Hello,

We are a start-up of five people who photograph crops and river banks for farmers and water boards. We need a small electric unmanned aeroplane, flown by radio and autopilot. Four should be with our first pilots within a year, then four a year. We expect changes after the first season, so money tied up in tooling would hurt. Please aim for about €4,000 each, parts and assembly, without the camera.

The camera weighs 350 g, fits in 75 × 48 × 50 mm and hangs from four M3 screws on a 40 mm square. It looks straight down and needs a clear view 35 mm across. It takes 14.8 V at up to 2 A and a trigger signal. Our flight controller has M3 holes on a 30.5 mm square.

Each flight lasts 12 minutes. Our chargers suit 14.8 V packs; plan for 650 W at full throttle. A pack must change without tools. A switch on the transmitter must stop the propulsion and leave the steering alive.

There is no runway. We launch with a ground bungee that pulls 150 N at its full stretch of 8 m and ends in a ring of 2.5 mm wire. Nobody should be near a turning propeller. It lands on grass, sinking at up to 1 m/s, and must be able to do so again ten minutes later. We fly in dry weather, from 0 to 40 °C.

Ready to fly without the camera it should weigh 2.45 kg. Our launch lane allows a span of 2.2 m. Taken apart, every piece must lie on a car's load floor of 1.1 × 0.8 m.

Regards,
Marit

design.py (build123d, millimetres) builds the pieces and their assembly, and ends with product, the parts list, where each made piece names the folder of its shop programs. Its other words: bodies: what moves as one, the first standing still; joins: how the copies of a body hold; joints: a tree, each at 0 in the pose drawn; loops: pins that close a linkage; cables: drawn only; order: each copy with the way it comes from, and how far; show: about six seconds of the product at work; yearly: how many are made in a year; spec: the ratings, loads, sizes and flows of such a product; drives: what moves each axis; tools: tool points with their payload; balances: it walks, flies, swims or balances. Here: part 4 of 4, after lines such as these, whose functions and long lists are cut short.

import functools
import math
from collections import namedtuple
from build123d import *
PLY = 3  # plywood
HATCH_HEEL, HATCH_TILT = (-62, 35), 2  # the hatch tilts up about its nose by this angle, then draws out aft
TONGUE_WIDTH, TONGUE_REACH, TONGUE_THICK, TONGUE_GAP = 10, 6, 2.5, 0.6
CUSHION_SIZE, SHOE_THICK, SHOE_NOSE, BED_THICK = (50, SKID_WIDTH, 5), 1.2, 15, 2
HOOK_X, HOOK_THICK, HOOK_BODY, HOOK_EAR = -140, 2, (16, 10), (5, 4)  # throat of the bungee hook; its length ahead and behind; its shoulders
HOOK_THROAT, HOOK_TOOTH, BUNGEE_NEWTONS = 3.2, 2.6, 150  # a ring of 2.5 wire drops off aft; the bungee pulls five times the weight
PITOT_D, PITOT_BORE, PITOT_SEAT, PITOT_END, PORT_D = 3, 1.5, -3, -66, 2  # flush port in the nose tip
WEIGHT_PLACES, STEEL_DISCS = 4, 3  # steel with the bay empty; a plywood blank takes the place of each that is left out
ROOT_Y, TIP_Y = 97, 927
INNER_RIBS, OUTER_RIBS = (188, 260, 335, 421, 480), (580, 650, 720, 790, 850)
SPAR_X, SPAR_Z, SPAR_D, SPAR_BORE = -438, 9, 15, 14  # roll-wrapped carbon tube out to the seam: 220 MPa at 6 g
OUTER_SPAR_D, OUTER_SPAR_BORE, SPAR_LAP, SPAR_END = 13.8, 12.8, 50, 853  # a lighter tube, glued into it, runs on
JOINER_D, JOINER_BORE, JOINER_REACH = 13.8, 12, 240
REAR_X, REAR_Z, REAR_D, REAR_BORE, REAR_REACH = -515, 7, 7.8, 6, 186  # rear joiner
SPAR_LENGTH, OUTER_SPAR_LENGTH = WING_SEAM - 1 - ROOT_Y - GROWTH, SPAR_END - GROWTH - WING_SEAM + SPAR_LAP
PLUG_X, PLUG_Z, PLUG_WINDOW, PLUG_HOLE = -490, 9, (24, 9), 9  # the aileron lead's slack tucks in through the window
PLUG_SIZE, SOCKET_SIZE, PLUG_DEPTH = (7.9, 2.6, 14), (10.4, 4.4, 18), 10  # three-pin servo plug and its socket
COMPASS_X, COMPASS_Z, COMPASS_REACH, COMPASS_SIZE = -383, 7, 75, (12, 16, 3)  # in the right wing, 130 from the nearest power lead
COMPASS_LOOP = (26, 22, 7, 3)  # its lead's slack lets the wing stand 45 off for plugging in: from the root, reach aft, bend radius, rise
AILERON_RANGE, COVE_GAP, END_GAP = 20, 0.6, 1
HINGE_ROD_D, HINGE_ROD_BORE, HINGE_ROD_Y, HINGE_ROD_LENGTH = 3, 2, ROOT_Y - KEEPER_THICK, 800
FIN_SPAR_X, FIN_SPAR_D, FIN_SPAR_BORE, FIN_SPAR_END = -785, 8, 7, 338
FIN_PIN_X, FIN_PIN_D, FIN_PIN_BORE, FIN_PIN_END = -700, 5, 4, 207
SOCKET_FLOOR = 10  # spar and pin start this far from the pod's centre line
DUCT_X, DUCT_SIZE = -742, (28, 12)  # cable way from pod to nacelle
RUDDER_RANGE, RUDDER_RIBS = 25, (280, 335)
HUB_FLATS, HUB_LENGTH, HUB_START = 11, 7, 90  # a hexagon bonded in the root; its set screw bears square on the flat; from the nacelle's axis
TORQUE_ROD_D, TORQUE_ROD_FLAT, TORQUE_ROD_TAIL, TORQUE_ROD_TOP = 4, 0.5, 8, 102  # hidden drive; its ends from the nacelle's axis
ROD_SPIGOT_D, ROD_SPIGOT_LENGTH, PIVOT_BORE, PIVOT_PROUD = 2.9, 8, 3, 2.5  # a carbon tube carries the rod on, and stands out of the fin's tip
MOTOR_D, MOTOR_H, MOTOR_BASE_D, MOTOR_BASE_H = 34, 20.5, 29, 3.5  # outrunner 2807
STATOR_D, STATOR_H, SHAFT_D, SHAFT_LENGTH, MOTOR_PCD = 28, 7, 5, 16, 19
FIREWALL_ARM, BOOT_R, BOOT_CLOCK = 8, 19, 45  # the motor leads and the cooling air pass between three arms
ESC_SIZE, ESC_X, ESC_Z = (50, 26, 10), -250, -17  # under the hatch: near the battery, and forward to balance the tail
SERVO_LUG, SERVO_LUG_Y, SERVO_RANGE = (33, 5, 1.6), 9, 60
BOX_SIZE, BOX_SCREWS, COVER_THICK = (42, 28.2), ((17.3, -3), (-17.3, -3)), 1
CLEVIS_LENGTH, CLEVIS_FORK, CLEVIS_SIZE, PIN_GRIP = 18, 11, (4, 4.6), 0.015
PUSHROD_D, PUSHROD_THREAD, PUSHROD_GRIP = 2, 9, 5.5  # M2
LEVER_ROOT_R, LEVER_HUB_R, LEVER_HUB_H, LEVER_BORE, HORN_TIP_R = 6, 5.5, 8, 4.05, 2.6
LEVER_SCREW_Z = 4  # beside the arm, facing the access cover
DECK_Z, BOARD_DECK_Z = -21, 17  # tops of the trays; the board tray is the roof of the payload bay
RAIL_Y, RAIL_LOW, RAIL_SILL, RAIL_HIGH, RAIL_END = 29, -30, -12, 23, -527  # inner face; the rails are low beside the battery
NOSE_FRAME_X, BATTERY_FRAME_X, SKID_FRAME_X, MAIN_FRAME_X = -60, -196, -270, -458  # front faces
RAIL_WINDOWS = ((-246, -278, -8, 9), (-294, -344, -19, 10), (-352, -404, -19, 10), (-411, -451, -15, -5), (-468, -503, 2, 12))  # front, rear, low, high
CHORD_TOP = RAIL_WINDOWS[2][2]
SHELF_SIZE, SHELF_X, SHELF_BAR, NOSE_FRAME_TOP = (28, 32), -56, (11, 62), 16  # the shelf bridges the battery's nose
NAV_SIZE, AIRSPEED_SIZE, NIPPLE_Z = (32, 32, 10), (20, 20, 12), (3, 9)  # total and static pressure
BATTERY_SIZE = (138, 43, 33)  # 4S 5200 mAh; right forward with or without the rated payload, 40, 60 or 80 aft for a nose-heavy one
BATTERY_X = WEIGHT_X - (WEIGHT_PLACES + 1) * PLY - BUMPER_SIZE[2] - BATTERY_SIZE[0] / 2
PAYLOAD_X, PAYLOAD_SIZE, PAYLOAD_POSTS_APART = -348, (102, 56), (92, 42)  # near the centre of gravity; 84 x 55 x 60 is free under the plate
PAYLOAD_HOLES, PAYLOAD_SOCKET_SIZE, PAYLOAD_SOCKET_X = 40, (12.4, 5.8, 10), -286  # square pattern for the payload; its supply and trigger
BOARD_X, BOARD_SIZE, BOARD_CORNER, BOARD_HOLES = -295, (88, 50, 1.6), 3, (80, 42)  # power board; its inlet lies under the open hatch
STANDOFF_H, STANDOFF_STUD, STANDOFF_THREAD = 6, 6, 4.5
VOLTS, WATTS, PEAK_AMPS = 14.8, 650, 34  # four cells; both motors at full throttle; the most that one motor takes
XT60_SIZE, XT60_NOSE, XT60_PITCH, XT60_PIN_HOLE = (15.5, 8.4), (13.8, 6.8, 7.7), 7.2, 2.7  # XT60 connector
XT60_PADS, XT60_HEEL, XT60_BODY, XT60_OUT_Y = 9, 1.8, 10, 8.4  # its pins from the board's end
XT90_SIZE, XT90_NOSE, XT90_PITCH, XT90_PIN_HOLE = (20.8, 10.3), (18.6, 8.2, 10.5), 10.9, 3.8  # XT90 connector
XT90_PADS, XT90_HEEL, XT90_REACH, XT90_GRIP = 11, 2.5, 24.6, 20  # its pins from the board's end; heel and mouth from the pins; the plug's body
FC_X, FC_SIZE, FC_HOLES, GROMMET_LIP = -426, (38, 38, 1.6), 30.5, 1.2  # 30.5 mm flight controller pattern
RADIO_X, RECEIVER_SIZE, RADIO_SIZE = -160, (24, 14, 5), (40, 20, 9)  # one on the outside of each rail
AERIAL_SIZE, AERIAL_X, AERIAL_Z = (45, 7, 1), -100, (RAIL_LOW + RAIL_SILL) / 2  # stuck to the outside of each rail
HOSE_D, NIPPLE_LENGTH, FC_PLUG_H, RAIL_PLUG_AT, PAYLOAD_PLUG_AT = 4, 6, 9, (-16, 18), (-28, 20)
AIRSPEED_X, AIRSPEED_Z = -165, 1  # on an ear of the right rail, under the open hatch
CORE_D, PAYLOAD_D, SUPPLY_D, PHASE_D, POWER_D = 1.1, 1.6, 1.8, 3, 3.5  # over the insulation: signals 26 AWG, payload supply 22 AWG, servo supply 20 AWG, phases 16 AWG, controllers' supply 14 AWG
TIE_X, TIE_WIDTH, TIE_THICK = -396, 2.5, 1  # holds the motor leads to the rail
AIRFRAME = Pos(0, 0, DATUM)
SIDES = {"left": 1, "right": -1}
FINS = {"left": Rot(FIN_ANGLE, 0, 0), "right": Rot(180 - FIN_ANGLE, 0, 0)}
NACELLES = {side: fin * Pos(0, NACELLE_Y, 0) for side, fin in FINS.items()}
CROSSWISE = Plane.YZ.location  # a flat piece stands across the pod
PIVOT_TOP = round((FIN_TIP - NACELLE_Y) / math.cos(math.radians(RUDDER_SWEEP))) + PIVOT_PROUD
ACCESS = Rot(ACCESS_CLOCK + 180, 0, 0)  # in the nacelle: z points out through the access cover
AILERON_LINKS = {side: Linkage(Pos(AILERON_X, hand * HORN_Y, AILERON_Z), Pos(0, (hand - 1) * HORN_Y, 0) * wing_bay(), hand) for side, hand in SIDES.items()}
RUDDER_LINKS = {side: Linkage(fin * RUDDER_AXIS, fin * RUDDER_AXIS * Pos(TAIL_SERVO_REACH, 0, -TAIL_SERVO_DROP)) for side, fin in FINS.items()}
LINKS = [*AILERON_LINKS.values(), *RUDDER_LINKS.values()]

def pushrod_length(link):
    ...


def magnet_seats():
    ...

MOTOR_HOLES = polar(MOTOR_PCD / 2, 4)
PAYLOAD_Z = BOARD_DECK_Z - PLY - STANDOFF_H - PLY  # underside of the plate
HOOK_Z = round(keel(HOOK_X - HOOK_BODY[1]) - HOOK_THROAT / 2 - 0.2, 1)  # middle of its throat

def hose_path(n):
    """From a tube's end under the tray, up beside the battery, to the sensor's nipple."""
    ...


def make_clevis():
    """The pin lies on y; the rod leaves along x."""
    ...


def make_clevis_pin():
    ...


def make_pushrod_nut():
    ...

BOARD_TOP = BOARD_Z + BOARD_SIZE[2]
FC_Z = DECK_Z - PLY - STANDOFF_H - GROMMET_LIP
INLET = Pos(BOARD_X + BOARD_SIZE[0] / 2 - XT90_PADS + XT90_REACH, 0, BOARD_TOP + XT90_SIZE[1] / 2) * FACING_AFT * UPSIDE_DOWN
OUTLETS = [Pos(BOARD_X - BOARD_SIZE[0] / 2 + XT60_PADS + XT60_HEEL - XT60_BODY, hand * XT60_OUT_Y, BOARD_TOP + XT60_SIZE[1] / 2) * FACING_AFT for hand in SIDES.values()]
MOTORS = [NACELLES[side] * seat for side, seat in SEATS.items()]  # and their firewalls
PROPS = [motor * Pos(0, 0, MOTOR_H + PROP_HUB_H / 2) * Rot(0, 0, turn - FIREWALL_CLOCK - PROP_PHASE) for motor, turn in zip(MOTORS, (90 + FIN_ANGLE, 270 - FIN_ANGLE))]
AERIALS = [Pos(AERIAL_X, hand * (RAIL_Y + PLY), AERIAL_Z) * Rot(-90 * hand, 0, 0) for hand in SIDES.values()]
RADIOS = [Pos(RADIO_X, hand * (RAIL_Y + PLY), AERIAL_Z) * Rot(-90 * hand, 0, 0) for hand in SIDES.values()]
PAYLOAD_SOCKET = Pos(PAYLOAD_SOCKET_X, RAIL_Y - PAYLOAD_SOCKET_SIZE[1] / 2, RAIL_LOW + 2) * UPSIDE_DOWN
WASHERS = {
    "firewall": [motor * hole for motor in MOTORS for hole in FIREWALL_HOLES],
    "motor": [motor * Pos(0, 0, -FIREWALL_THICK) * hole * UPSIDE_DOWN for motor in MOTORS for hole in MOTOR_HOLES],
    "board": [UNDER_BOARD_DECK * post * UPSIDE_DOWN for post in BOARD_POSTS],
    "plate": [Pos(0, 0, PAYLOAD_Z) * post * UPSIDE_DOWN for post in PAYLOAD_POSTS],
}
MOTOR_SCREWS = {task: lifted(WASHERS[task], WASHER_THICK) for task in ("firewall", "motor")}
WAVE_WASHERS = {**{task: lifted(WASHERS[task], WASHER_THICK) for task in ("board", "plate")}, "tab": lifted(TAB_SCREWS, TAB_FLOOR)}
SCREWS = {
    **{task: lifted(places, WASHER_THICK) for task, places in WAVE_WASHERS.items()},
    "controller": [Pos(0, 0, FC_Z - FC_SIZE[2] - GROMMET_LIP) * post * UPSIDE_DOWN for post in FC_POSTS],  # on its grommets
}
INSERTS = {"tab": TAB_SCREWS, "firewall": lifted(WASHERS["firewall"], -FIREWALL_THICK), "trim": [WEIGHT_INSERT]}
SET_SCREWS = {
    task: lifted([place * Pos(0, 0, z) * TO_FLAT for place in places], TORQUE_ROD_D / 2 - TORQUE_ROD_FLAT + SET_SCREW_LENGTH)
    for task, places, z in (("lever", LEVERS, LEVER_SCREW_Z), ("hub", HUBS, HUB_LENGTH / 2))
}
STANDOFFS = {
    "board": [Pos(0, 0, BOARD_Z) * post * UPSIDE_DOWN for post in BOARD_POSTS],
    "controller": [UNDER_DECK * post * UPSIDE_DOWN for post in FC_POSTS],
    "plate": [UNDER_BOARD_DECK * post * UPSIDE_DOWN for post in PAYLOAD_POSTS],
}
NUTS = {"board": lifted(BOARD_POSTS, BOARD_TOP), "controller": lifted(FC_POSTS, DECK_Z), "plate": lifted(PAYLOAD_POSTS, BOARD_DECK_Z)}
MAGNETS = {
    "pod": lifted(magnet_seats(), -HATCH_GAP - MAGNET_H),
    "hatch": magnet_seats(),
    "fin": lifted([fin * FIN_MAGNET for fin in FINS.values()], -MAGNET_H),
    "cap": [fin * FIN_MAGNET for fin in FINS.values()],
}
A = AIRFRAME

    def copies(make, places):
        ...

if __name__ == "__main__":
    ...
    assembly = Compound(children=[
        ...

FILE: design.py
        *copies(make_clevis, [A * place for link in LINKS for place in link.clevises]),  # Clevis
        *copies(make_pushrod_nut, [A * place * Pos(CLEVIS_LENGTH, 0, 0) * CROSSWISE for link in LINKS for place in link.clevises]),  # Pushrod nut
        *copies(make_clevis_pin, [A * place for link in LINKS for place in link.clevises]),  # Clevis pin
    ])


# ---------------------------------------------------------------- the product
def spot(place, x=0, y=0, z=0):
    """A point of a place in the airframe, in the product's frame."""
    return [round(v, 3) for v in (AIRFRAME * place * Pos(x, y, z)).position]


def way(place, x, y, z):
    return [round(v, 5) for v in ((place * Pos(x, y, z)).position - place.position).normalized()]


def named(name, *numbers):
    return [f"{name}-{n}" for n in numbers]


def those(name, fasteners, task, side=None):
    """Names of the fasteners of one task; side 1 or 2 picks the left or the right half of them, or the board's front or rear pair."""
    tasks = [key for key, places in fasteners.items() for _ in places]
    names = [f"{name}-{n}" for n, key in enumerate(tasks, 1) if key == task]
    half = len(names) // 2
    return names[(side - 1) * half:side * half] if side else names


def made(names, material, finish, **more):
    return {name: {"folder": name.lower().replace(" ", "_"), "material": material, "finish": finish, **more} for name in names}


def unit(name, material, finish, grams, **more):
    return {"bought": name, "material": material, "finish": finish, "grams": grams, **more}


def carbon(outside, inside, length, kind="carbon tube"):
    return unit(f"{kind} {outside:g} x {inside:g} x {length:g}", "carbon fibre", "black plastic", round(math.pi / 4 * (outside**2 - inside**2) * length * 0.00155, 1))


def thread(male, d, pitch, start, end):
    return {"male": male, "d": d, "pitch": pitch, "from": list(start), "to": list(end)}


def rod_threads(link):
    end = pushrod_length(link) / 2
    return [thread(True, PUSHROD_D, 0.4, (hand * end, 0, 0), (hand * (end - PUSHROD_THREAD), 0, 0)) for hand in (1, -1)]


HERE = Pos(0, 0, 0)
WHITE = "#ece8e5 plastic"  # white through, and unpainted for lightness
MOTOR, SERVO = "brushless outrunner motor 2807, 1300 KV, 14.8 V, 38 A, shaft M5", "wing servo 10 mm, metal gears, 5 V, 0.32 N m"
SHELLS = ["Pod front", "Pod rear", "Hatch", "Belly cover", "Access cover", "Fin", "Fin cap", "Ruddervator",
          *[f"{side} {name}" for side in ("Left", "Right") for name in ("fairing", "inner wing", "outer wing", "winglet", "inner aileron", "outer aileron", "pylon", "nacelle")]]
PLYWOOD = ["Nose frame", "Battery frame", "Skid frame", "Main frame", "Keel plate", "Side rail", "Battery tray", "Board tray", "Avionics tray", "Navigation shelf", "Payload plate", "Trim blank", "Trim cap"]

pieces = {
    **made(SHELLS, "PA12", WHITE),
    **made(["Plain cowl", "Access cowl", "Cone"], "ASA", WHITE),
    **made(["Wear strip", "Main skid", "Tail skid", "Servo box", "Rod keeper", "Compass carrier", "Battery stop"], "PA12", WHITE),
    **made(["Joiner stop"], "foam", "black foam"),
    **made(PLYWOOD, "plywood", "birch"),
    **made(["Servo cover"], "ABS", WHITE),
    **made(["Window"], "acrylic", "clear"),
    **made(["Nose weight", "Launch hook"], "stainless steel 304", "stainless steel"),
    **made(["Main sleeve", "Rear sleeve"], "PC", "grey plastic"),
    **made(["Horn"], "aluminium 5052-H32", "aluminium"),
    **made(["Torque rod"], "aluminium 7075-T6", "aluminium"),
    **made(["Firewall"], "aluminium 6061-T6", "aluminium"),
    **made(["Lever"], "aluminium 6061-T6", "aluminium", threads=[thread(False, 3, 0.5, (0, -LEVER_HUB_R, LEVER_SCREW_Z), (0, -TORQUE_ROD_D / 2, LEVER_SCREW_Z))]),
    **made(["Rudder hub"], "aluminium 6061-T6", "aluminium", threads=[thread(False, 3, 0.5, (0, -HUB_FLATS / 2, HUB_LENGTH / 2), (0, -TORQUE_ROD_D / 2, HUB_LENGTH / 2))]),
    **made(["Aileron pushrod"], "stainless steel 304", "stainless steel", threads=rod_threads(AILERON_LINKS["left"])),
    **made(["Tail pushrod"], "stainless steel 304", "stainless steel", threads=rod_threads(RUDDER_LINKS["left"])),
    **made(["Pitot tube"], "brass C260", "brass"),
    **made(["Static tube"], "brass C360", "brass"),
    **made(["Power board"], "FR4", "green plastic"),
    "Wing spar": carbon(SPAR_D, SPAR_BORE, SPAR_LENGTH, "roll-wrapped carbon tube"),
    "Outer spar": carbon(OUTER_SPAR_D, OUTER_SPAR_BORE, OUTER_SPAR_LENGTH, "ground telescopic carbon tube"),
    "Main joiner": carbon(JOINER_D, JOINER_BORE, 2 * JOINER_REACH, "ground telescopic carbon tube"),
    "Rear joiner": carbon(REAR_D, REAR_BORE, 2 * REAR_REACH, "ground telescopic carbon tube"),
    "Hinge rod": carbon(HINGE_ROD_D, HINGE_ROD_BORE, HINGE_ROD_LENGTH),
    "Rudder pivot": carbon(TORQUE_ROD_D, PIVOT_BORE, PIVOT_TOP - TORQUE_ROD_TOP),
    "Fin spar": carbon(FIN_SPAR_D, FIN_SPAR_BORE, FIN_SPAR_END - SOCKET_FLOOR - 1),
    "Fin pin": carbon(FIN_PIN_D, FIN_PIN_BORE, FIN_PIN_END - SOCKET_FLOOR - 1),
    "Motor base": unit(MOTOR, "aluminium 7075", "black anodised", 7, threads=[thread(False, 3, 0.5, hole.position, (hole * Pos(0, 0, MOTOR_BASE_H)).position) for hole in MOTOR_HOLES]),
    "Motor stator": unit(MOTOR, "copper on silicon steel", "copper", 22),
    "Motor bell": unit(MOTOR, "aluminium and steel", "grey anodised", 21, threads=[thread(True, SHAFT_D, 0.8, (0, 0, MOTOR_H + 5), (0, 0, MOTOR_H + SHAFT_LENGTH))]),
    "Left propeller": unit("three-blade propeller 7 x 4, clockwise, bore 5", "PA6-GF30", "#4a4540 plastic", 8),
    "Right propeller": unit("three-blade propeller 7 x 4, anticlockwise, bore 5", "PA6-GF30", "#4a4540 plastic", 8),
    "Motor controller": unit("brushless speed controller 40 A, 2 to 4 cells, with low-voltage cut-off and heat sink", "aluminium", "blue anodised", 28),
    "Servo case": unit(SERVO, "aluminium", "black anodised", 13.3),
    "Servo output": unit(SERVO, "steel and nylon", "white plastic", 1.2),
    "Clevis": unit("snap clevis M2, for a 1.6 pin", "PA6-GF30", "black plastic", 0.3, threads=[thread(False, PUSHROD_D, 0.4, (CLEVIS_LENGTH, 0, 0), (CLEVIS_FORK, 0, 0))]),
    "Clevis pin": unit("steel pin 1.6 x 5, as sold with the snap clevis", "stainless steel 304", "stainless steel", 0.08),
    "Battery": unit("lithium polymer battery pack 4S, 14.8 V, 5200 mAh, 35 C, with 150 mm leads and balance lead", "lithium polymer", "#2a4d8f plastic", 512),
    "Battery strap": unit("hook-and-loop strap 16 x 200", "fabric", "black fabric", 3),
    "Battery bumper": unit("self-adhesive foam pad 20 x 20 x 3", "foam", "black foam", 0.15),
    "Flight controller": unit("flight controller 5 V, 30.5 mm pattern, with inertial sensors, barometer and memory card", "FR4", "black plastic", 16),
    "Navigation unit": unit("satellite receiver, 5 V", "FR4", "#c9b79a plastic", 18),
    "Compass": unit("three-axis compass sensor module, I2C, 5 V", "FR4", "black plastic", 1.5),
    "Airspeed sensor": unit("differential pressure airspeed sensor with total and static nipples, 5 V", "FR4", "black plastic", 5),
    "Receiver": unit("control receiver 2.4 GHz, 5 V", "FR4", "black plastic", 4),
    "Telemetry radio": unit("telemetry radio 433 MHz, 5 V, 100 mW", "FR4", "grey plastic", 12),
    "Receiver aerial": unit("self-adhesive strip antenna 2.4 GHz, with coaxial lead", "copper on FR4", "black plastic", 1),
    "Telemetry aerial": unit("self-adhesive strip antenna 433 MHz, with coaxial lead", "copper on FR4", "black plastic", 1),
    "Battery inlet": unit("XT90PW-M board connector, 90 A", "PA6", "yellow plastic", 7),
    "Battery plug": unit("XT90 female cable plug, 90 A", "PA6", "yellow plastic", 7),
    "Motor outlet": unit("XT60PW-F board connector, 60 A", "PA6", "yellow plastic", 3.5),
    "Motor plug": unit("XT60 male cable plug, 60 A", "PA6", "yellow plastic", 3.5),
    "Payload socket": unit("keyed cable socket, 4 pins, 2.5 pitch, 3 A", "PA6", "white plastic", 1),
    "Root socket": unit("keyed servo socket, 3 pins, 2.54 pitch, 3 A", "PA6", "black plastic", 1),
    "Root plug": unit("keyed servo plug, 3 pins, 2.54 pitch, 3 A", "PA6", "black plastic", 1),
    "Compass socket": unit("keyed cable socket, 4 pins, 2 pitch, 2 A", "PA6", "white plastic", 1),
    "Compass plug": unit("keyed cable plug, 4 pins, 2 pitch, 2 A", "PA6", "white plastic", 1),
    **{name: unit(f"silicone hose {HOSE_D} x {PITOT_D - 0.5} x {hose_path(n).length:.0f}", "silicone", "clear", 1.1) for n, name in enumerate(("Pitot hose", "Static hose"))},
    "Skid pad": unit("self-adhesive pad of microcellular polyurethane foam, 400 kg/m3, {} x {} x {}".format(*CUSHION_SIZE), "foam", "#ece8e5 foam", 1.8),
    "Grommet": unit("damping grommet M3 for a 1.6 board", "silicone", "red rubber", 0.1),
    "Servo pad": unit("self-adhesive foam pad 20 x 20 x 1", "foam", "black foam", 0.05),
    "Cable tie": unit("cable tie 2.5 x 100, nylon, 80 N", "PA66", "white plastic", 0.3, flexible=True),
    "Standoff": unit("male-female hexagon standoff M3 x 6 + 6, 5.5 across flats, aluminium", "aluminium 6061-T6", "aluminium", 0.46,
                     threads=[thread(True, 3, 0.5, (0, 0, 0), (0, 0, -STANDOFF_STUD)), thread(False, 3, 0.5, (0, 0, STANDOFF_H), (0, 0, STANDOFF_H - STANDOFF_THREAD))]),
    **{name: {"bought": size} for name, size in (
        ("Screw", "ISO7380 M3x8"), ("Washer", "ISO7089 M3"), ("Wave washer", "DIN137 M3"), ("Cover screw", "TAPPING 2.2x6.5"), ("Keeper screw", "TAPPING 2.2x6.5"),
        ("Motor screw", "ISO7380 M3x6"), ("Access screw", "TAPPING 2.2x6.5"), ("Trim screw", "ISO10642 M3x20"),
        ("Belly screw", "ISO10642 M2.5x6"), ("Set screw", "ISO4026 M3x4"), ("Insert", "INSERT M3x4"), ("Belly insert", "INSERT M2.5x4"), ("Nut", "ISO4032 M3"),
        ("Propeller nut", "ISO7040 M5"), ("Propeller washer", "ISO7089 M5"), ("Pushrod nut", "ISO4032 M2"), ("Magnet", "MAGNET 6x3"))},
}

bodies, joins, joints, loops, drives = {"airframe": []}, [], [], [], []


def join(how, first, *others):
    joins.extend([first, other, how] for other in others)


def hinge(name, on, at, axis, **more):
    joints.append({"name": name, "type": "hinge", "on": on, "moves": name, "at": at, "axis": axis, **more})


def put(names, direction, travel, **more):
    return {"put": [names] if isinstance(names, str) else names, "from": direction, "travel": travel, **more}


def put_along(names, *moves):
    """moves: the way out of its place."""
    return {"put": [names] if isinstance(names, str) else names, "path": list(moves)}


def screws(task, direction, travel, side=None):
    """The steps that put in the washers and screws of one task."""
    kinds = (("Washer", WASHERS), ("Wave washer", WAVE_WASHERS), ("Screw", SCREWS), ("Motor screw", MOTOR_SCREWS))
    return [put(those(name, fasteners, task, side), direction, travel) for name, fasteners in kinds if task in fasteners]


def group(name, *steps):
    return {"group": name, "steps": list(steps)}


def first(name):
    return {"put": [name]}


UP, DOWN, FORWARD, BACK = [0, 0, 1], [0, 0, -1], [1, 0, 0], [-1, 0, 0]


def control_surface(name, n, link, parts, rod, swing):
    """A surface, its servo and the four-bar linkage between them."""
    axis, clevises, pins = way(link.hinge, 0, 1, 0), named("Clevis", 2 * n - 1, 2 * n), named("Clevis pin", 2 * n - 1, 2 * n)
    bodies.update({name: parts, f"{name} servo": [f"Servo output-{n}"], f"{name} pushrod": [*rod, *named("Pushrod nut", 2 * n - 1, 2 * n), *clevises, *pins]})
    hinge(name, "airframe", spot(link.hinge), axis, range=[-swing, swing])
    hinge(f"{name} servo", "airframe", spot(link.arm), axis, range=[-SERVO_RANGE, SERVO_RANGE])
    hinge(f"{name} pushrod", f"{name} servo", spot(link.clevises[1]), axis, range=[-SERVO_RANGE - 5, SERVO_RANGE + 5])
    loops.append({"between": [f"{name} pushrod", name], "at": spot(link.clevises[0]), "axis": axis})
    # 0.32 N m at stall and 60 degrees in 0.13 s at the servo, a third of that torque for good; the linkage gives 2 : 1
    drives.append({"joint": name, "by": [f"Servo case-{n}", f"Servo output-{n}"], "rated": 0.21, "peak": 0.64, "speed": 230})
    for clevis, pin in zip(clevises, pins):
        join("press", clevis, pin)  # fast in one cheek; the other cheek snaps over it


def servo_steps(n, link, travel):
    """The steps that put a servo into its box."""
    out = way(link.box, 0, 0, -1)
    return [put(names, out, travel) for names in (f"Servo pad-{n}", [f"Servo case-{n}", f"Servo output-{n}"], f"Servo cover-{n}", named("Cover screw", 2 * n - 1, 2 * n))]


def pushrod_steps(n, link, rod):
    ends = ((2 * n - 1, way(link.rod, -1, 0, 0)), (2 * n, way(link.rod, 1, 0, 0)))
    return group(f"pushrod {n}", first(rod), *[put(f"{name}-{number}", outward, 10) for number, outward in ends for name in ("Pushrod nut", "Clevis")])

# Pod and chassis. Glue is epoxy. Nuts, set screws, belly screws, the screws of motors and firewalls and those of the flight controller get a thread locker.
RAILS, STOPS, PADS = (named(name, 1, 2) for name in ("Side rail", "Battery stop", "Skid pad"))
HOSES, TRIM_INSERT = ["Pitot hose-1", "Static hose-1"], those("Insert", INSERTS, "trim")
DISCS = named("Nose weight", *range(1, STEEL_DISCS + 1)) + named("Trim blank", *range(1, WEIGHT_PLACES - STEEL_DISCS + 1))
for rail in RAILS:
    join("glue", rail, "Battery tray-1", "Board tray-1", "Avionics tray-1", "Nose frame-1", "Battery frame-1", "Skid frame-1", "Main frame-1", "Main sleeve-1", "Rear sleeve-1")
join("glue", "Pod front-1", "Pod rear-1", "Nose frame-1", "Battery frame-1", "Skid frame-1", "Launch hook-1", "Pitot tube-1", "Static tube-1", *those("Magnet", MAGNETS, "pod"))
join("glue", "Pod rear-1", "Main frame-1")
join("glue", "Keel plate-1", "Pod rear-1", "Main frame-1", "Rear sleeve-1")
join("glue", PADS[0], "Pod front-1", "Wear strip-1")  # all three skids are stuck on, and peel off when they are worn
join("glue", PADS[1], "Pod rear-1", "Main skid-1")
join("glue", "Pod rear-1", "Tail skid-1")
join("glue", "Trim cap-1", "Battery bumper-1")
join("glue", "Belly cover-1", "Window-1")
join("glue", RAILS[0], "Payload socket-1")
join("glue", "Hatch-1", *those("Magnet", MAGNETS, "hatch"))
join("glue", "Navigation shelf-1", "Nose frame-1")
for fixed, loose in (("pod", "hatch"), ("fin", "cap")):
    for pair in zip(those("Magnet", MAGNETS, fixed), those("Magnet", MAGNETS, loose)):
        join("magnet", *pair)
join("press", "Pod front-1", *named("Belly insert", 1, 2), *TRIM_INSERT)  # all inserts are knurled and melted in
for seat, units in (("Navigation shelf-1", ["Navigation unit-1"]), ("Compass carrier-1", ["Compass-1"]),
                    (RAILS[0], ["Receiver-1", "Receiver aerial-1", "Motor controller-1"]), (RAILS[1], ["Telemetry radio-1", "Telemetry aerial-1", "Motor controller-2", "Airspeed sensor-1"])):
    join("glue", seat, *units)  # on double-sided tape, which peels off
for run, port in zip(HOSES, ("Pitot tube-1", "Static tube-1")):
    join("press", run, port, "Airspeed sensor-1")  # stretched over both
join("solder", "Power board-1", "Battery inlet-1", *named("Motor outlet", 1, 2))
join("press", "Battery inlet-1", "Battery plug-1")  # all plugs are pulled by hand
join("press", "Compass socket-1", "Compass plug-1")
join("glue", "Right fairing-1", "Compass socket-1")
join("snap", "Battery tray-1", *STOPS)
for strap in named("Battery strap", 1, 2):
    join("tie", strap, "Battery-1", "Battery tray-1")  # closed by its hooks and loops

order = [
    group("board tray", first("Board tray-1"), put(those("Standoff", STANDOFFS, "board", 1), UP, 12), *screws("board", DOWN, 12, 1)),
    group("chassis", first(RAILS[0]), put("Payload socket-1", [0, -1, 0], 10), put(["Battery tray-1", "Avionics tray-1"], [0, -1, 0], 15), put(RAILS[1], [0, -1, 0], 15), put("@board tray", UP, 10),
          put("Nose frame-1", FORWARD, 40), put(["Battery frame-1", "Skid frame-1"], DOWN, 35), put("Main frame-1", BACK, 80), put("Keel plate-1", BACK, 20), put("Navigation shelf-1", UP, 10),
          put(those("Standoff", STANDOFFS, "plate"), DOWN, 50), put(those("Nut", NUTS, "plate"), UP, 12),
          put(those("Standoff", STANDOFFS, "controller"), DOWN, 15), put(those("Nut", NUTS, "controller"), UP, 45),
          put("Receiver aerial-1", [0, 1, 0], 35), put("Telemetry aerial-1", [0, -1, 0], 35), {"put": named("Cable tie", 1, 2), "in_place": "tied"}),
    first("Pod front-1"), put(those("Magnet", MAGNETS, "pod"), way(magnet_seats()[0], 0, 0, 1), 15), put(named("Belly insert", 1, 2), DOWN, 12),
    put(TRIM_INSERT, BACK, 460), put("Static tube-1", BACK, 430), put("Pitot tube-1", BACK, 470), put("Launch hook-1", UP, 130),
    put("@chassis", BACK, 460), put("Main sleeve-1", [0, 1, 0], 170),
    put("Pod rear-1", BACK, 80), put("Rear sleeve-1", [0, 1, 0], 170), put(PADS, DOWN, 10), put(["Wear strip-1", "Main skid-1", "Tail skid-1"], DOWN, 10),
]
wing_steps, last_steps = [], []
COMPASS_STEPS = [group("compass", first("Compass carrier-1"), put("Compass-1", UP, 10)), put("@compass", [0, 1, 0], 100), put("Keeper screw-3", [0, 1, 0], 10)]

for n, (side, hand) in enumerate(SIDES.items(), 1):
    Side, out, inboard, with_compass = side.title(), [0, hand, 0], [0, -hand, 0], side == "right"
    join("press", f"Motor outlet-{n}", f"Motor plug-{n}")
    join("press", f"Root socket-{n}", f"Root plug-{n}")
    join("tie", f"Cable tie-{n}", RAILS[n - 1])

    # Wing
    link, fairing, inner, outer, winglet = AILERON_LINKS[side], *(f"{Side} {name}-1" for name in ("fairing", "inner wing", "outer wing", "winglet"))
    halves, spar, tab_inserts = [f"{Side} {half} aileron-1" for half in ("inner", "outer")], f"Wing spar-{n}", those("Insert", INSERTS, "tab", n)
    control_surface(f"{side} aileron", n, link, [*halves, f"Horn-{n}"], [f"Aileron pushrod-{n}"], AILERON_RANGE)
    join("glue", fairing, "Pod front-1", "Pod rear-1", "Main sleeve-1", "Rear sleeve-1", f"Root socket-{n}")
    join("glue", inner, outer, spar, f"Servo box-{n}")
    join("glue", outer, f"Outer spar-{n}", winglet)
    join("glue", spar, f"Outer spar-{n}", f"Joiner stop-{n}")
    join("glue", f"Hinge rod-{n}", f"Rod keeper-{n}")
    join("glue", f"Servo box-{n}", f"Servo pad-{n}")
    join("glue", halves[0], halves[1], f"Horn-{n}")
    join("press", inner, *tab_inserts)
    order += [group(f"{side} fairing", first(fairing), put([f"Root socket-{n}", *["Compass socket-1"] * with_compass], out, 22)), put(f"@{side} fairing", out, 55)]
    wing_steps += [
        group(f"servo {n}", first(f"Servo box-{n}"), *servo_steps(n, link, 15)), pushrod_steps(n, link, f"Aileron pushrod-{n}"),
        group(f"{side} aileron", first(halves[0]), put(halves[1], out, 10), put(f"Horn-{n}", DOWN, 12)),
        group(f"{side} hinge rod", first(f"Hinge rod-{n}"), put(f"Rod keeper-{n}", inboard, 10)),
        group(f"{side} wing", first(spar), put(f"Joiner stop-{n}", inboard, 200), put(f"Outer spar-{n}", out, 60), put(inner, inboard, 420), put(outer, out, 350),
              put(tab_inserts, DOWN, 10), put(winglet, out, 10), put(f"@{side} aileron", BACK, 50), put(f"@{side} hinge rod", inboard, HINGE_ROD_LENGTH + 20),
              put(f"Keeper screw-{n}", inboard, 10), *COMPASS_STEPS * with_compass, put(f"@servo {n}", way(link.box, 0, 0, -1), 20),
              put(f"@pushrod {n}", way(link.rod, 0, 0, -1), 12), put(named("Clevis pin", 2 * n - 1, 2 * n), out, 6)),
        put([f"Root plug-{n}", *["Compass plug-1"] * with_compass], out, 15), put(f"@{side} wing", out, 190), *screws("tab", DOWN, 25, n),
    ]

    # Tail. The drive goes in piece by piece under the open access cover, and comes out so; with the lever off, a push on the rod's foot raises its top to the fingers.
    m, link, fin, frame = n + 2, RUDDER_LINKS[side], FINS[side], f"{Side} nacelle-1"
    up_fin, along_hinge, to_cover, rods = way(fin, 0, 1, 0), way(link.hinge, 0, 1, 0), way(fin, 0, 0, -1), [f"Fin spar-{n}", f"Fin pin-{n}"]
    surface, hub, torque_rod, pivot, cowls = f"Ruddervator-{n}", f"Rudder hub-{n}", f"Torque rod-{n}", f"Rudder pivot-{n}", [f"Plain cowl-{n}", f"Access cowl-{n}"]
    shaft, against_shaft, off_cover = way(MOTORS[n - 1], 0, 0, 1), way(MOTORS[n - 1], 0, 0, -1), way(fin * ACCESS, 0, 0, 1)
    firewall_inserts, hub_screw, lever_screw = those("Insert", INSERTS, "firewall", n), those("Set screw", SET_SCREWS, "hub", n), those("Set screw", SET_SCREWS, "lever", n)
    fin_magnet, cap_magnet = those("Magnet", MAGNETS, "fin", n), those("Magnet", MAGNETS, "cap", n)
    control_surface(f"{side} ruddervator", m, link, [surface, hub, torque_rod, pivot, f"Lever-{n}", *hub_screw, *lever_screw], [f"Tail pushrod-{n}"], RUDDER_RANGE)
    for tube_copy in rods:
        join("glue", tube_copy, "Pod rear-1", f"{Side} pylon-1", frame, f"Fin-{n}")
    join("glue", frame, *cowls, f"Cone-{n}", f"Servo pad-{m}")
    join("glue", f"{Side} pylon-1", "Pod rear-1", *cowls)
    join("glue", f"Fin-{n}", *cowls, *fin_magnet)
    join("glue", f"Fin cap-{n}", *cap_magnet)
    join("glue", surface, hub)
    join("glue", torque_rod, pivot)
    join("press", frame, *firewall_inserts)
    order += [
        group(f"{side} nacelle", first(frame), put(firewall_inserts, shaft, 20), put(cowls[0], way(fin, 0, 0, 1), 60), put(cowls[1], to_cover, 60)),
        group(f"{side} firewall", first(f"Firewall-{n}"), put([f"Motor {part}-{n}" for part in ("base", "stator", "bell")], shaft, 10), *screws("motor", against_shaft, 10, n)),
        group(f"{side} ruddervator", first(surface), put(hub, way(link.hinge, 0, -1, 0), 12)),
        group(f"{side} torque rod", first(torque_rod), put(pivot, along_hinge, 12)),
        group(f"{side} fin cap", first(f"Fin cap-{n}"), put(cap_magnet, way(fin, 0, -1, 0), 10)), pushrod_steps(m, link, f"Tail pushrod-{n}"),
        put(rods, up_fin, 45), put(f"{Side} pylon-1", up_fin, 320), put(f"@{side} nacelle", up_fin, 270), put(f"Fin-{n}", up_fin, 175), put(fin_magnet, up_fin, 6),
        put(f"@{side} ruddervator", BACK, 75), put(f"@{side} torque rod", along_hinge, 290), put(hub_screw, to_cover, 10), put(f"@{side} fin cap", up_fin, 10),
        put_along(f"Lever-{n}", [round(-10 * v, 3) for v in along_hinge], [round(65 * v, 3) for v in to_cover]), put(lever_screw, to_cover, 60),
        *servo_steps(m, link, 55), put(f"@pushrod {m}", to_cover, 40), put(named("Clevis pin", 2 * m - 1, 2 * m), along_hinge, 6),
        put(f"@{side} firewall", shaft, 20), *screws("firewall", shaft, 22, n), put(f"Cone-{n}", FORWARD, 18),
        put(f"Access cover-{n}", off_cover, 12), put(named("Access screw", 2 * n - 1, 2 * n), off_cover, 10),
    ]

    # Propeller
    name = f"{side} propeller"
    bodies[name] = [f"Motor bell-{n}", f"{Side} propeller-1", f"Propeller washer-{n}", f"Propeller nut-{n}"]
    hinge(name, "airframe", spot(PROPS[n - 1]), against_shaft)
    # direct drive, 0.0073 N m an ampere: 20 A for good, 34 A at most; 14,000 rpm on a part-spent battery
    drives.append({"joint": name, "by": [f"Motor stator-{n}", f"Motor bell-{n}"], "rated": 0.15, "peak": 0.25, "speed": 84000})
    last_steps += [put(f"{Side} propeller-1", shaft, 30), put(f"Propeller washer-{n}", shaft, 12), put(f"Propeller nut-{n}", shaft, 12)]

# Boards, sensors and controllers go into the closed pod, and come out again, by the hatch and the belly cover
order += [
    group("power board", first("Power board-1"), put(["Battery inlet-1", *named("Motor outlet", 1, 2)], UP, 12),
          put(those("Standoff", STANDOFFS, "board", 2), DOWN, 10), put(those("Nut", NUTS, "board", 2), UP, 12), put(named("Motor plug", 1, 2), BACK, 10)),
    group("flight controller", first("Flight controller-1"), put(named("Grommet", 1, 2, 3, 4), DOWN, 6)),
    group("hatch", first("Hatch-1"), put(those("Magnet", MAGNETS, "hatch"), way(magnet_seats()[0], 0, 0, -1), 60)),
    group("belly cover", first("Belly cover-1"), put("Window-1", UP, 10)),
    put_along("Navigation unit-1", [-48, 0, 0], [0, 0, 45]), put(["Receiver-1", "Telemetry radio-1"], UP, 90),
    put_along(named("Motor controller", 1, 2), [0, 0, 28], [65, 0, 0], [0, 0, 65]), put("Airspeed sensor-1", UP, 70), {"put": HOSES, "in_place": "threaded"},
    put_along("@power board", [0, 0, 7], [60, 0, 0], [0, 0, 7], [75, 0, 0], [0, 0, 45]), put(those("Nut", NUTS, "board", 1), UP, 45), *screws("board", DOWN, 85, 2),
    put_along("@flight controller", [0, 0, -8], [10, 0, 0], [0, 0, -40]), *screws("controller", DOWN, 50),
    put("Payload plate-1", DOWN, 80), *screws("plate", DOWN, 80), put("@belly cover", DOWN, 12), put(named("Belly screw", 1, 2), DOWN, 12),
    put(["Main joiner-1", "Rear joiner-1"], [0, 1, 0], 360), *wing_steps,
    group("trim cap", first("Trim cap-1"), put("Battery bumper-1", BACK, 10)),
    *[put_along(name, [-15, 0, 0], [0, 0, 3.2], [-100, 0, 0], [0, 0, 90]) for name in (*DISCS, "@trim cap")], put_along("Trim screw-1", [-115, 0, 0], [0, 0, 90]),
    put_along("Battery-1", [-62, 0, 0], [0, 0, 90]), put_along(STOPS, [0, 0, 7], [-9.5, 0, 0], [0, 0, 85]), {"put": named("Battery strap", 1, 2), "in_place": "tied"}, put_along("Battery plug-1", [15, 0, 0], [0, 0, 45]),
    {**put_along("@hatch", [-TONGUE_REACH - 1.5, 0, 0], [0, 0, 50]), "turn": {"at": spot(HERE, HATCH_HEEL[0], 0, HATCH_HEEL[1]), "axis": [0, 1, 0], "angle": HATCH_TILT}}, *last_steps,
]


def cable(diameter, finish, *stops):
    """stops: a point and the direction in which the cable passes it, both in the product's frame."""
    return {"d": diameter, "finish": f"{finish} rubber", "through": [["airframe", *stop] for stop in stops]}


def lead(colours, *stops, d=CORE_D):
    """A flat lead: its cores side by side, turning with it."""
    side, cores = Vector(0.1, 0.2, 1), [[] for _ in colours]
    for point, direction in stops:
        along = Vector(direction)
        side = (side - along * side.dot(along)).normalized()
        for k, core in enumerate(cores):
            core.append(([round(v, 2) for v in Vector(point) + side * d * (k - (len(colours) - 1) / 2)], direction))
    return [cable(d, colour, *core) for colour, core in zip(colours, cores)]


def via(place, point, direction):
    return spot(place, *point), way(place, *direction)


# Supply rails
# - 14.8 V, 44 A at full throttle (68 A for seconds): battery, 12 AWG, 90 A XT90 inlet, shunt of the power board, a 40 A fuse and an XT60 outlet
#   for each side, 14 AWG to its 40 A motor controller, three 16 AWG silicone phase leads (18 A rms, 28 A for seconds) up the pylon.
#   The controllers brake and commutate without sensors. Plus and minus run side by side all the way, so that their fields cancel.
#   On every XT plug minus is the contact on the cut-off side, the left one here.
#   The phase leads part at bullet plugs by the controller and behind the firewall
# - 14.8 V, 2 A, payload: a 3 A fuse of the power board and 22 AWG to the payload socket, whose other two pins are the flight controller's trigger.
# - 5 V, 1 A, electronics: a 3 A fuse and regulator U1 of the power board, with the current and voltage signals, to the flight controller,
#   which feeds navigation unit, airspeed sensor, receiver and telemetry radio by their own leads, and the compass through a plug at the right wing's root;
#   each aerial hangs on a coaxial lead.
# - 5 V, 5 A, servos (four stalled take 1.2 A each): a 3 A fuse and regulator U2, a 10 A plug and 20 AWG to the flight controller's servo rail. Outputs 1 and 2
#   go through the root connectors to the aileron servos, 3 and 4 up the pylons to the ruddervator servos, 5 and 6 as throttles to the motor controllers.
# - Cells: a flight pack has no cut-out of its own. The fuses guard it against a short in any branch; the flight controller turns home at 3.5 V a cell
#   and the motor controllers cut off at 3.2 V. It is charged outside the aircraft, by its balance lead.
# - Stop: the arming switch of the transmitter cuts both throttles, as does a lost link; the battery plug, right under the hatch, isolates everything.
#   The flight controller also holds both at zero until acceleration and airspeed show that the bungee has let go, and again once the aircraft lies still.
SERVO_CORES, SIGNAL_CORES, SUPPLY_CORES, SENSOR_CORES = ("brown", "red", "orange"), ("black", "white"), ("red", "black"), ("red", "black", "white", "yellow")
PLUG_LEVEL, INLET_LEVEL, FC_FACE = BOARD_TOP + XT60_SIZE[1] / 2, INLET.position.Z, FC_Z - FC_SIZE[2]
FC_FRONT, FC_REAR, SOCKET_LEVEL = FC_X + FC_SIZE[0] / 2, FC_X - FC_SIZE[0] / 2 + 0.7, FC_FACE - 2
ESC_FRONT, ESC_REAR, ESC_Y, POWER_BEND = ESC_X + ESC_SIZE[0] / 2, ESC_X - ESC_SIZE[0] / 2, RAIL_Y + PLY + ESC_SIZE[2] / 2, 12
BATTERY_LEAD_D, PHASE_PITCH, LOOP_X, LOOP_Y, LOOP_R, LANE_Z = 4.4, PHASE_D + 0.1, -195, 18, 14, -37  # the battery leads' slack lies in a loop; the sensor leads pass the payload bay under the rails
cables = []

for (side, hand), outlet, motor, radio, aerial, radio_size in zip(SIDES.items(), OUTLETS, MOTORS, RADIOS, AERIALS, (RECEIVER_SIZE, RADIO_SIZE)):
    nacelle, fin, tail_servo, wing_servo, lead_exit = NACELLES[side], FINS[side], RUDDER_LINKS[side].box, AILERON_LINKS[side].box, -BOX_SIZE[1] / 2 + 1

    def here(x, y, z, along):
        """A stop on this side of the pod; y counts outward."""
        return via(HERE, (x, hand * y, z), (along[0], hand * along[1], along[2]))

    def u_turn(x, y, z, radius, ahead, out, up):
        """Stops along a half circle that starts forward or aft, and turns outward or up."""
        turns = [(math.sin(a), math.cos(a)) for a in (math.radians(45 * k) for k in range(5))]
        return [here(x + ahead * radius * s, y + out * radius * (1 - c), z + up * radius * (1 - c), (ahead * c, out * s, up * s)) for s, c in turns]

    def up_the_pylon(x, y, z):
        return here(FIN_PIN_X + 2, y, z, BACK), via(fin, (x, 32, 0), (0, 1, 0)), via(nacelle, (x, -44, 0), (0, 1, 0))

    def from_controller(y):
        return here(FC_REAR, y, FC_FACE - 5, BACK), here(MAIN_FRAME_X - 6, y, FC_FACE - 5, BACK)

    def past_the_bay(start, y):
        """From a socket at the flight controller's front, round the payload bay."""
        return here(FC_FRONT, start, SOCKET_LEVEL, FORWARD), here(FC_FRONT + 8, start + 8, LANE_Z, (0, 1, 0)), here(FC_FRONT + 20, y, LANE_Z, FORWARD), here(ESC_REAR - 25, y, LANE_Z, FORWARD)

    plug_end = (outlet * Pos(0, 0, XT60_BODY + XT60_NOSE[2])).position.X
    for colour, offset in (("red", -hand), ("black", hand)):  # looped forward, so that the board draws out to the hatch
        lane, bend = XT60_OUT_Y + offset * XT60_PITCH / 2, POWER_BEND + (1 - offset) * XT60_PITCH / 2 * 0.75
        cables.append(cable(POWER_D, colour, *u_turn(plug_end, lane, PLUG_LEVEL, bend, -1, 1, 0), *u_turn(ESC_FRONT, ESC_Y, ESC_Z + POWER_BEND + bend, bend, 1, 0, -1)))
    for k in (-1, 0, 1):
        boot, level = motor * Rot(0, 0, BOOT_CLOCK) * Pos(BOOT_R, PHASE_PITCH * k), (RAIL_LOW + CHORD_TOP) / 2 + PHASE_PITCH * k
        cables.append(cable(PHASE_D, "black", here(ESC_REAR, ESC_Y, ESC_Z + 5 * k, BACK), *[here(x, RAIL_Y + PLY + PHASE_D / 2, level, BACK) for x in (TIE_X + 30, TIE_X)],
                            here(MAIN_FRAME_X + 4, 41, level, BACK), here(PLUG_X, 41, level, BACK), *up_the_pylon(DUCT_X + 5 + PHASE_PITCH * k, 14 + PHASE_PITCH * k, -15),
                            via(nacelle, (FIN_SPAR_X + 8, -8 + 4 * k, 14), (-1, 0.5, 0)), via(boot, (0, 0, -25), (0, 0, 1)), via(boot, (0, 0, 0), (0, 0, 1))))
    cables += lead(SIGNAL_CORES, here(FC_REAR, 8.5, FC_FACE - 5, BACK), here(FC_REAR - 8, 17, FC_FACE - 7, (0, 1, 0)), here(FC_REAR + 2, 30, FC_FACE - 9, FORWARD),
                   here(TIE_X, 43, -33, FORWARD), here(ESC_REAR, ESC_Y + 3, ESC_Z - 10, FORWARD))
    cables += lead(SERVO_CORES, *from_controller(3), *up_the_pylon(DUCT_X - 7, 7, -24), via(nacelle, (DUCT_X - 17, -37, -8), (-1, 0, -0.3)),
                   via(tail_servo, (0, lead_exit, 0), (0, 1, 0)))
    cables += lead(SERVO_CORES, *from_controller(6), here(PLUG_X + 6, 24, -35, (-0.2, 1, 0.3)), here(PLUG_X, 36, -12, (0, 0.3, 1)), here(PLUG_X, 56, PLUG_Z, (0, 1, 0)),
                   here(PLUG_X, ROOT_Y - SOCKET_SIZE[2], PLUG_Z, (0, 1, 0)))
    cables += lead(SERVO_CORES, here(PLUG_X, ROOT_Y + PLUG_SIZE[2] - PLUG_DEPTH + 0.2, PLUG_Z, (0, 1, 0)), here(PLUG_X - 6, ROOT_Y + 13, PLUG_Z, BACK), here(PLUG_X - 13, ROOT_Y + 19, PLUG_Z, (0, 1, 0)),
                   here(PLUG_X - 6, ROOT_Y + 25, PLUG_Z, FORWARD), here(PLUG_X + 22, ROOT_Y + 27, PLUG_Z, FORWARD), here(PLUG_X + 30, ROOT_Y + 37, PLUG_Z, (0, 1, 0)),
                   here(PLUG_X + 8, INNER_RIBS[2], 8, (0, 1, 0)), via(wing_servo, (0, lead_exit - 12, 1), (0, 1, 0)), via(wing_servo, (0, lead_exit, 1), (0, 1, 0)))
    x, y = BOARD_X + RAIL_PLUG_AT[0], RAIL_PLUG_AT[1]
    cables += lead(SENSOR_CORES if hand > 0 else SUPPLY_CORES, here(x, y, BOARD_TOP + 5, UP), here(x - 9, y + 8, BOARD_TOP + 18, (-1, 0.8, 0)), here(x - 60, 47, BOARD_TOP - 4, (-1, 0.1, -0.8)),
                   here(FC_X + 6, 49, -20, (-0.3, 0, -1)), here(FC_X + 2, 30, SOCKET_LEVEL - 1, (0, -1, 0)), here(FC_X + 2, FC_SIZE[1] / 2, SOCKET_LEVEL, (0, -1, 0)), d=CORE_D if hand > 0 else SUPPLY_D)
    cables += lead(SENSOR_CORES, *past_the_bay(8, 37), here(ESC_FRONT, 38, LANE_Z, FORWARD), here(BATTERY_FRAME_X, RAIL_Y + 11, DECK_Z - 6, (1, -0.1, 0.3)),
                   via(radio, (-radio_size[0] / 2, 0, radio_size[2] / 2), FORWARD))
    cables.append(cable(1.2, "black", via(radio, (radio_size[0] / 2, 0, radio_size[2] / 2), FORWARD), via(aerial, (-AERIAL_SIZE[0] / 2, 0, AERIAL_SIZE[2] / 2 + 0.2), FORWARD)))
    to_the_nose = (*past_the_bay(5, 40), here(ESC_FRONT, 41, LANE_Z, FORWARD), here(BATTERY_FRAME_X, RAIL_Y + 13, DECK_Z - 4, (1, 0, 0.4)))
    if hand > 0:
        for colour, lane, beside in (("black", XT90_PITCH / 2, 0), ("red", -XT90_PITCH / 2, BATTERY_LEAD_D + 0.1)):
            low, y = INLET_LEVEL - 2 * LOOP_R, LOOP_Y + beside
            cables.append(cable(BATTERY_LEAD_D, colour, here(BATTERY_X - BATTERY_SIZE[0] / 2, 12 + beside, low, BACK), *u_turn(LOOP_X, y, low, LOOP_R, -1, 0, 1),
                                *u_turn(LOOP_X, y, INLET_LEVEL, (y - lane) / 2, 1, -1, 0)[1:], here(INLET.position.X + XT90_GRIP, lane, INLET_LEVEL, BACK)))
        cables += lead(SENSOR_CORES, *to_the_nose, here(AERIAL_X, 34, 0, (1, -0.1, 0.4)),
                       here(SHELF_X - 19, 28, NOSE_FRAME_TOP + 1, (1, -0.6, 0.4)), here(SHELF_X - 11, NAV_SIZE[1] / 2, NOSE_FRAME_TOP + 3, (0, -1, 0)))
        x, y, gate = BOARD_X + PAYLOAD_PLUG_AT[0], PAYLOAD_PLUG_AT[1], RAIL_WINDOWS[0][1] + 8

        def to_payload(offset):
            return here(gate + offset, RAIL_Y + PLY + 2, 3, (0, -1, 0)), here(gate + offset - 7, RAIL_Y - 4.5, -1, (-1, 0, -1)), via(PAYLOAD_SOCKET, (offset, 0, -PAYLOAD_SOCKET_SIZE[2]), (0, 0, 1))

        cables += lead(SUPPLY_CORES, here(x, y, BOARD_TOP + 5, UP), here(x + 3, y + 12, BOARD_TOP + 14, (0.3, 1, 0)), here(gate - 14, 47, 10, (1, 0, -0.7)), *to_payload(2.5), d=PAYLOAD_D)
        cables += lead(SIGNAL_CORES, *past_the_bay(2, 43), here(gate - 12, 48, -12, (0.3, 0, 1)), *to_payload(-2.5))
    else:
        cables += lead(SENSOR_CORES, *to_the_nose, here(BATTERY_FRAME_X + 10, 42, -11, (0.4, -0.1, 1)), here(AIRSPEED_X - AIRSPEED_SIZE[0] / 2, 38, AIRSPEED_Z, FORWARD))
        cables += lead(SENSOR_CORES, here(FC_FRONT, 2, SOCKET_LEVEL, FORWARD), here(FC_FRONT + 14, 12, LANE_Z - 5, (0, 1, 0)), here(FC_FRONT + 16, 40, LANE_Z - 4, (0.1, 1, 0.4)),
                       here(COMPASS_X - 2, 53, -12, (0, 0.1, 1)), here(COMPASS_X, 64, COMPASS_Z, (0, 1, 0)), here(COMPASS_X, ROOT_Y - SOCKET_SIZE[2], COMPASS_Z, (0, 1, 0)))
        start, reach, bend, rise = COMPASS_LOOP
        y, level = ROOT_Y + start, COMPASS_Z + rise
        cables += lead(SENSOR_CORES, here(COMPASS_X, ROOT_Y + PLUG_SIZE[2] - PLUG_DEPTH + 0.2, COMPASS_Z, (0, 1, 0)), here(COMPASS_X, y - bend, level, (0, 1, 0)),
                       here(COMPASS_X - bend, y, level, BACK), *u_turn(COMPASS_X - reach, y, level, bend, -1, 1, 0), here(COMPASS_X - bend, y + 2 * bend, level, FORWARD),
                       here(COMPASS_X, y + 3 * bend, level, (0, 1, 0)), here(COMPASS_X, ROOT_Y + COMPASS_REACH - COMPASS_SIZE[1] / 2, COMPASS_Z - 0.5, (0, 1, 0)))

product = {
    "name": "Twin-pusher V-tail UAV",
    "yearly": 4,
    "pieces": pieces,
    "bodies": bodies,
    "joins": joins,
    "joints": joints,
    "loops": loops,
    "drives": drives,
    "tools": [{"on": "Payload plate-1", "at": spot(HERE, PAYLOAD_X, 0, PAYLOAD_Z), "payload_kg": 0.35}],
    "balances": True,
    "cables": cables,
    "order": order,
    "show": [
        {"move": {"left propeller": 360, "right propeller": -360}, "seconds": 0.8},
        *[{"move": {"left propeller": 360 + 540 * k, "right propeller": -360 - 540 * k, "left aileron": roll * AILERON_RANGE, "right aileron": -roll * AILERON_RANGE,
                    "left ruddervator": (pitch + yaw) * RUDDER_RANGE, "right ruddervator": (yaw - pitch) * RUDDER_RANGE}, "seconds": 0.8, "steady": True}
          for k, (roll, pitch, yaw) in enumerate(((1, 0, 0), (-1, 0, 0), (0, 1, 0), (0, -1, 0), (0.5, 0, 1), (-0.5, 0, -1), (0, 0, 0)), 1)],
    ],
    "spec": {
        "grams": 2450,
        "size": [None, 2000, None],
        "mates": [["Firewall-1", f"PCD {MOTOR_PCD}"], ["Avionics tray-1", f"holes {FC_HOLES}"], ["Payload plate-1", f"holes {PAYLOAD_HOLES}"]],
        "loads": [{"on": "Launch hook-1", "newtons": BUNGEE_NEWTONS, "way": [1, 0, -0.25], "at": spot(HERE, HOOK_X, 0, HOOK_Z)}],
        "volts": VOLTS,
        "watts": WATTS,
        "run_hours": 0.2,
    },
}
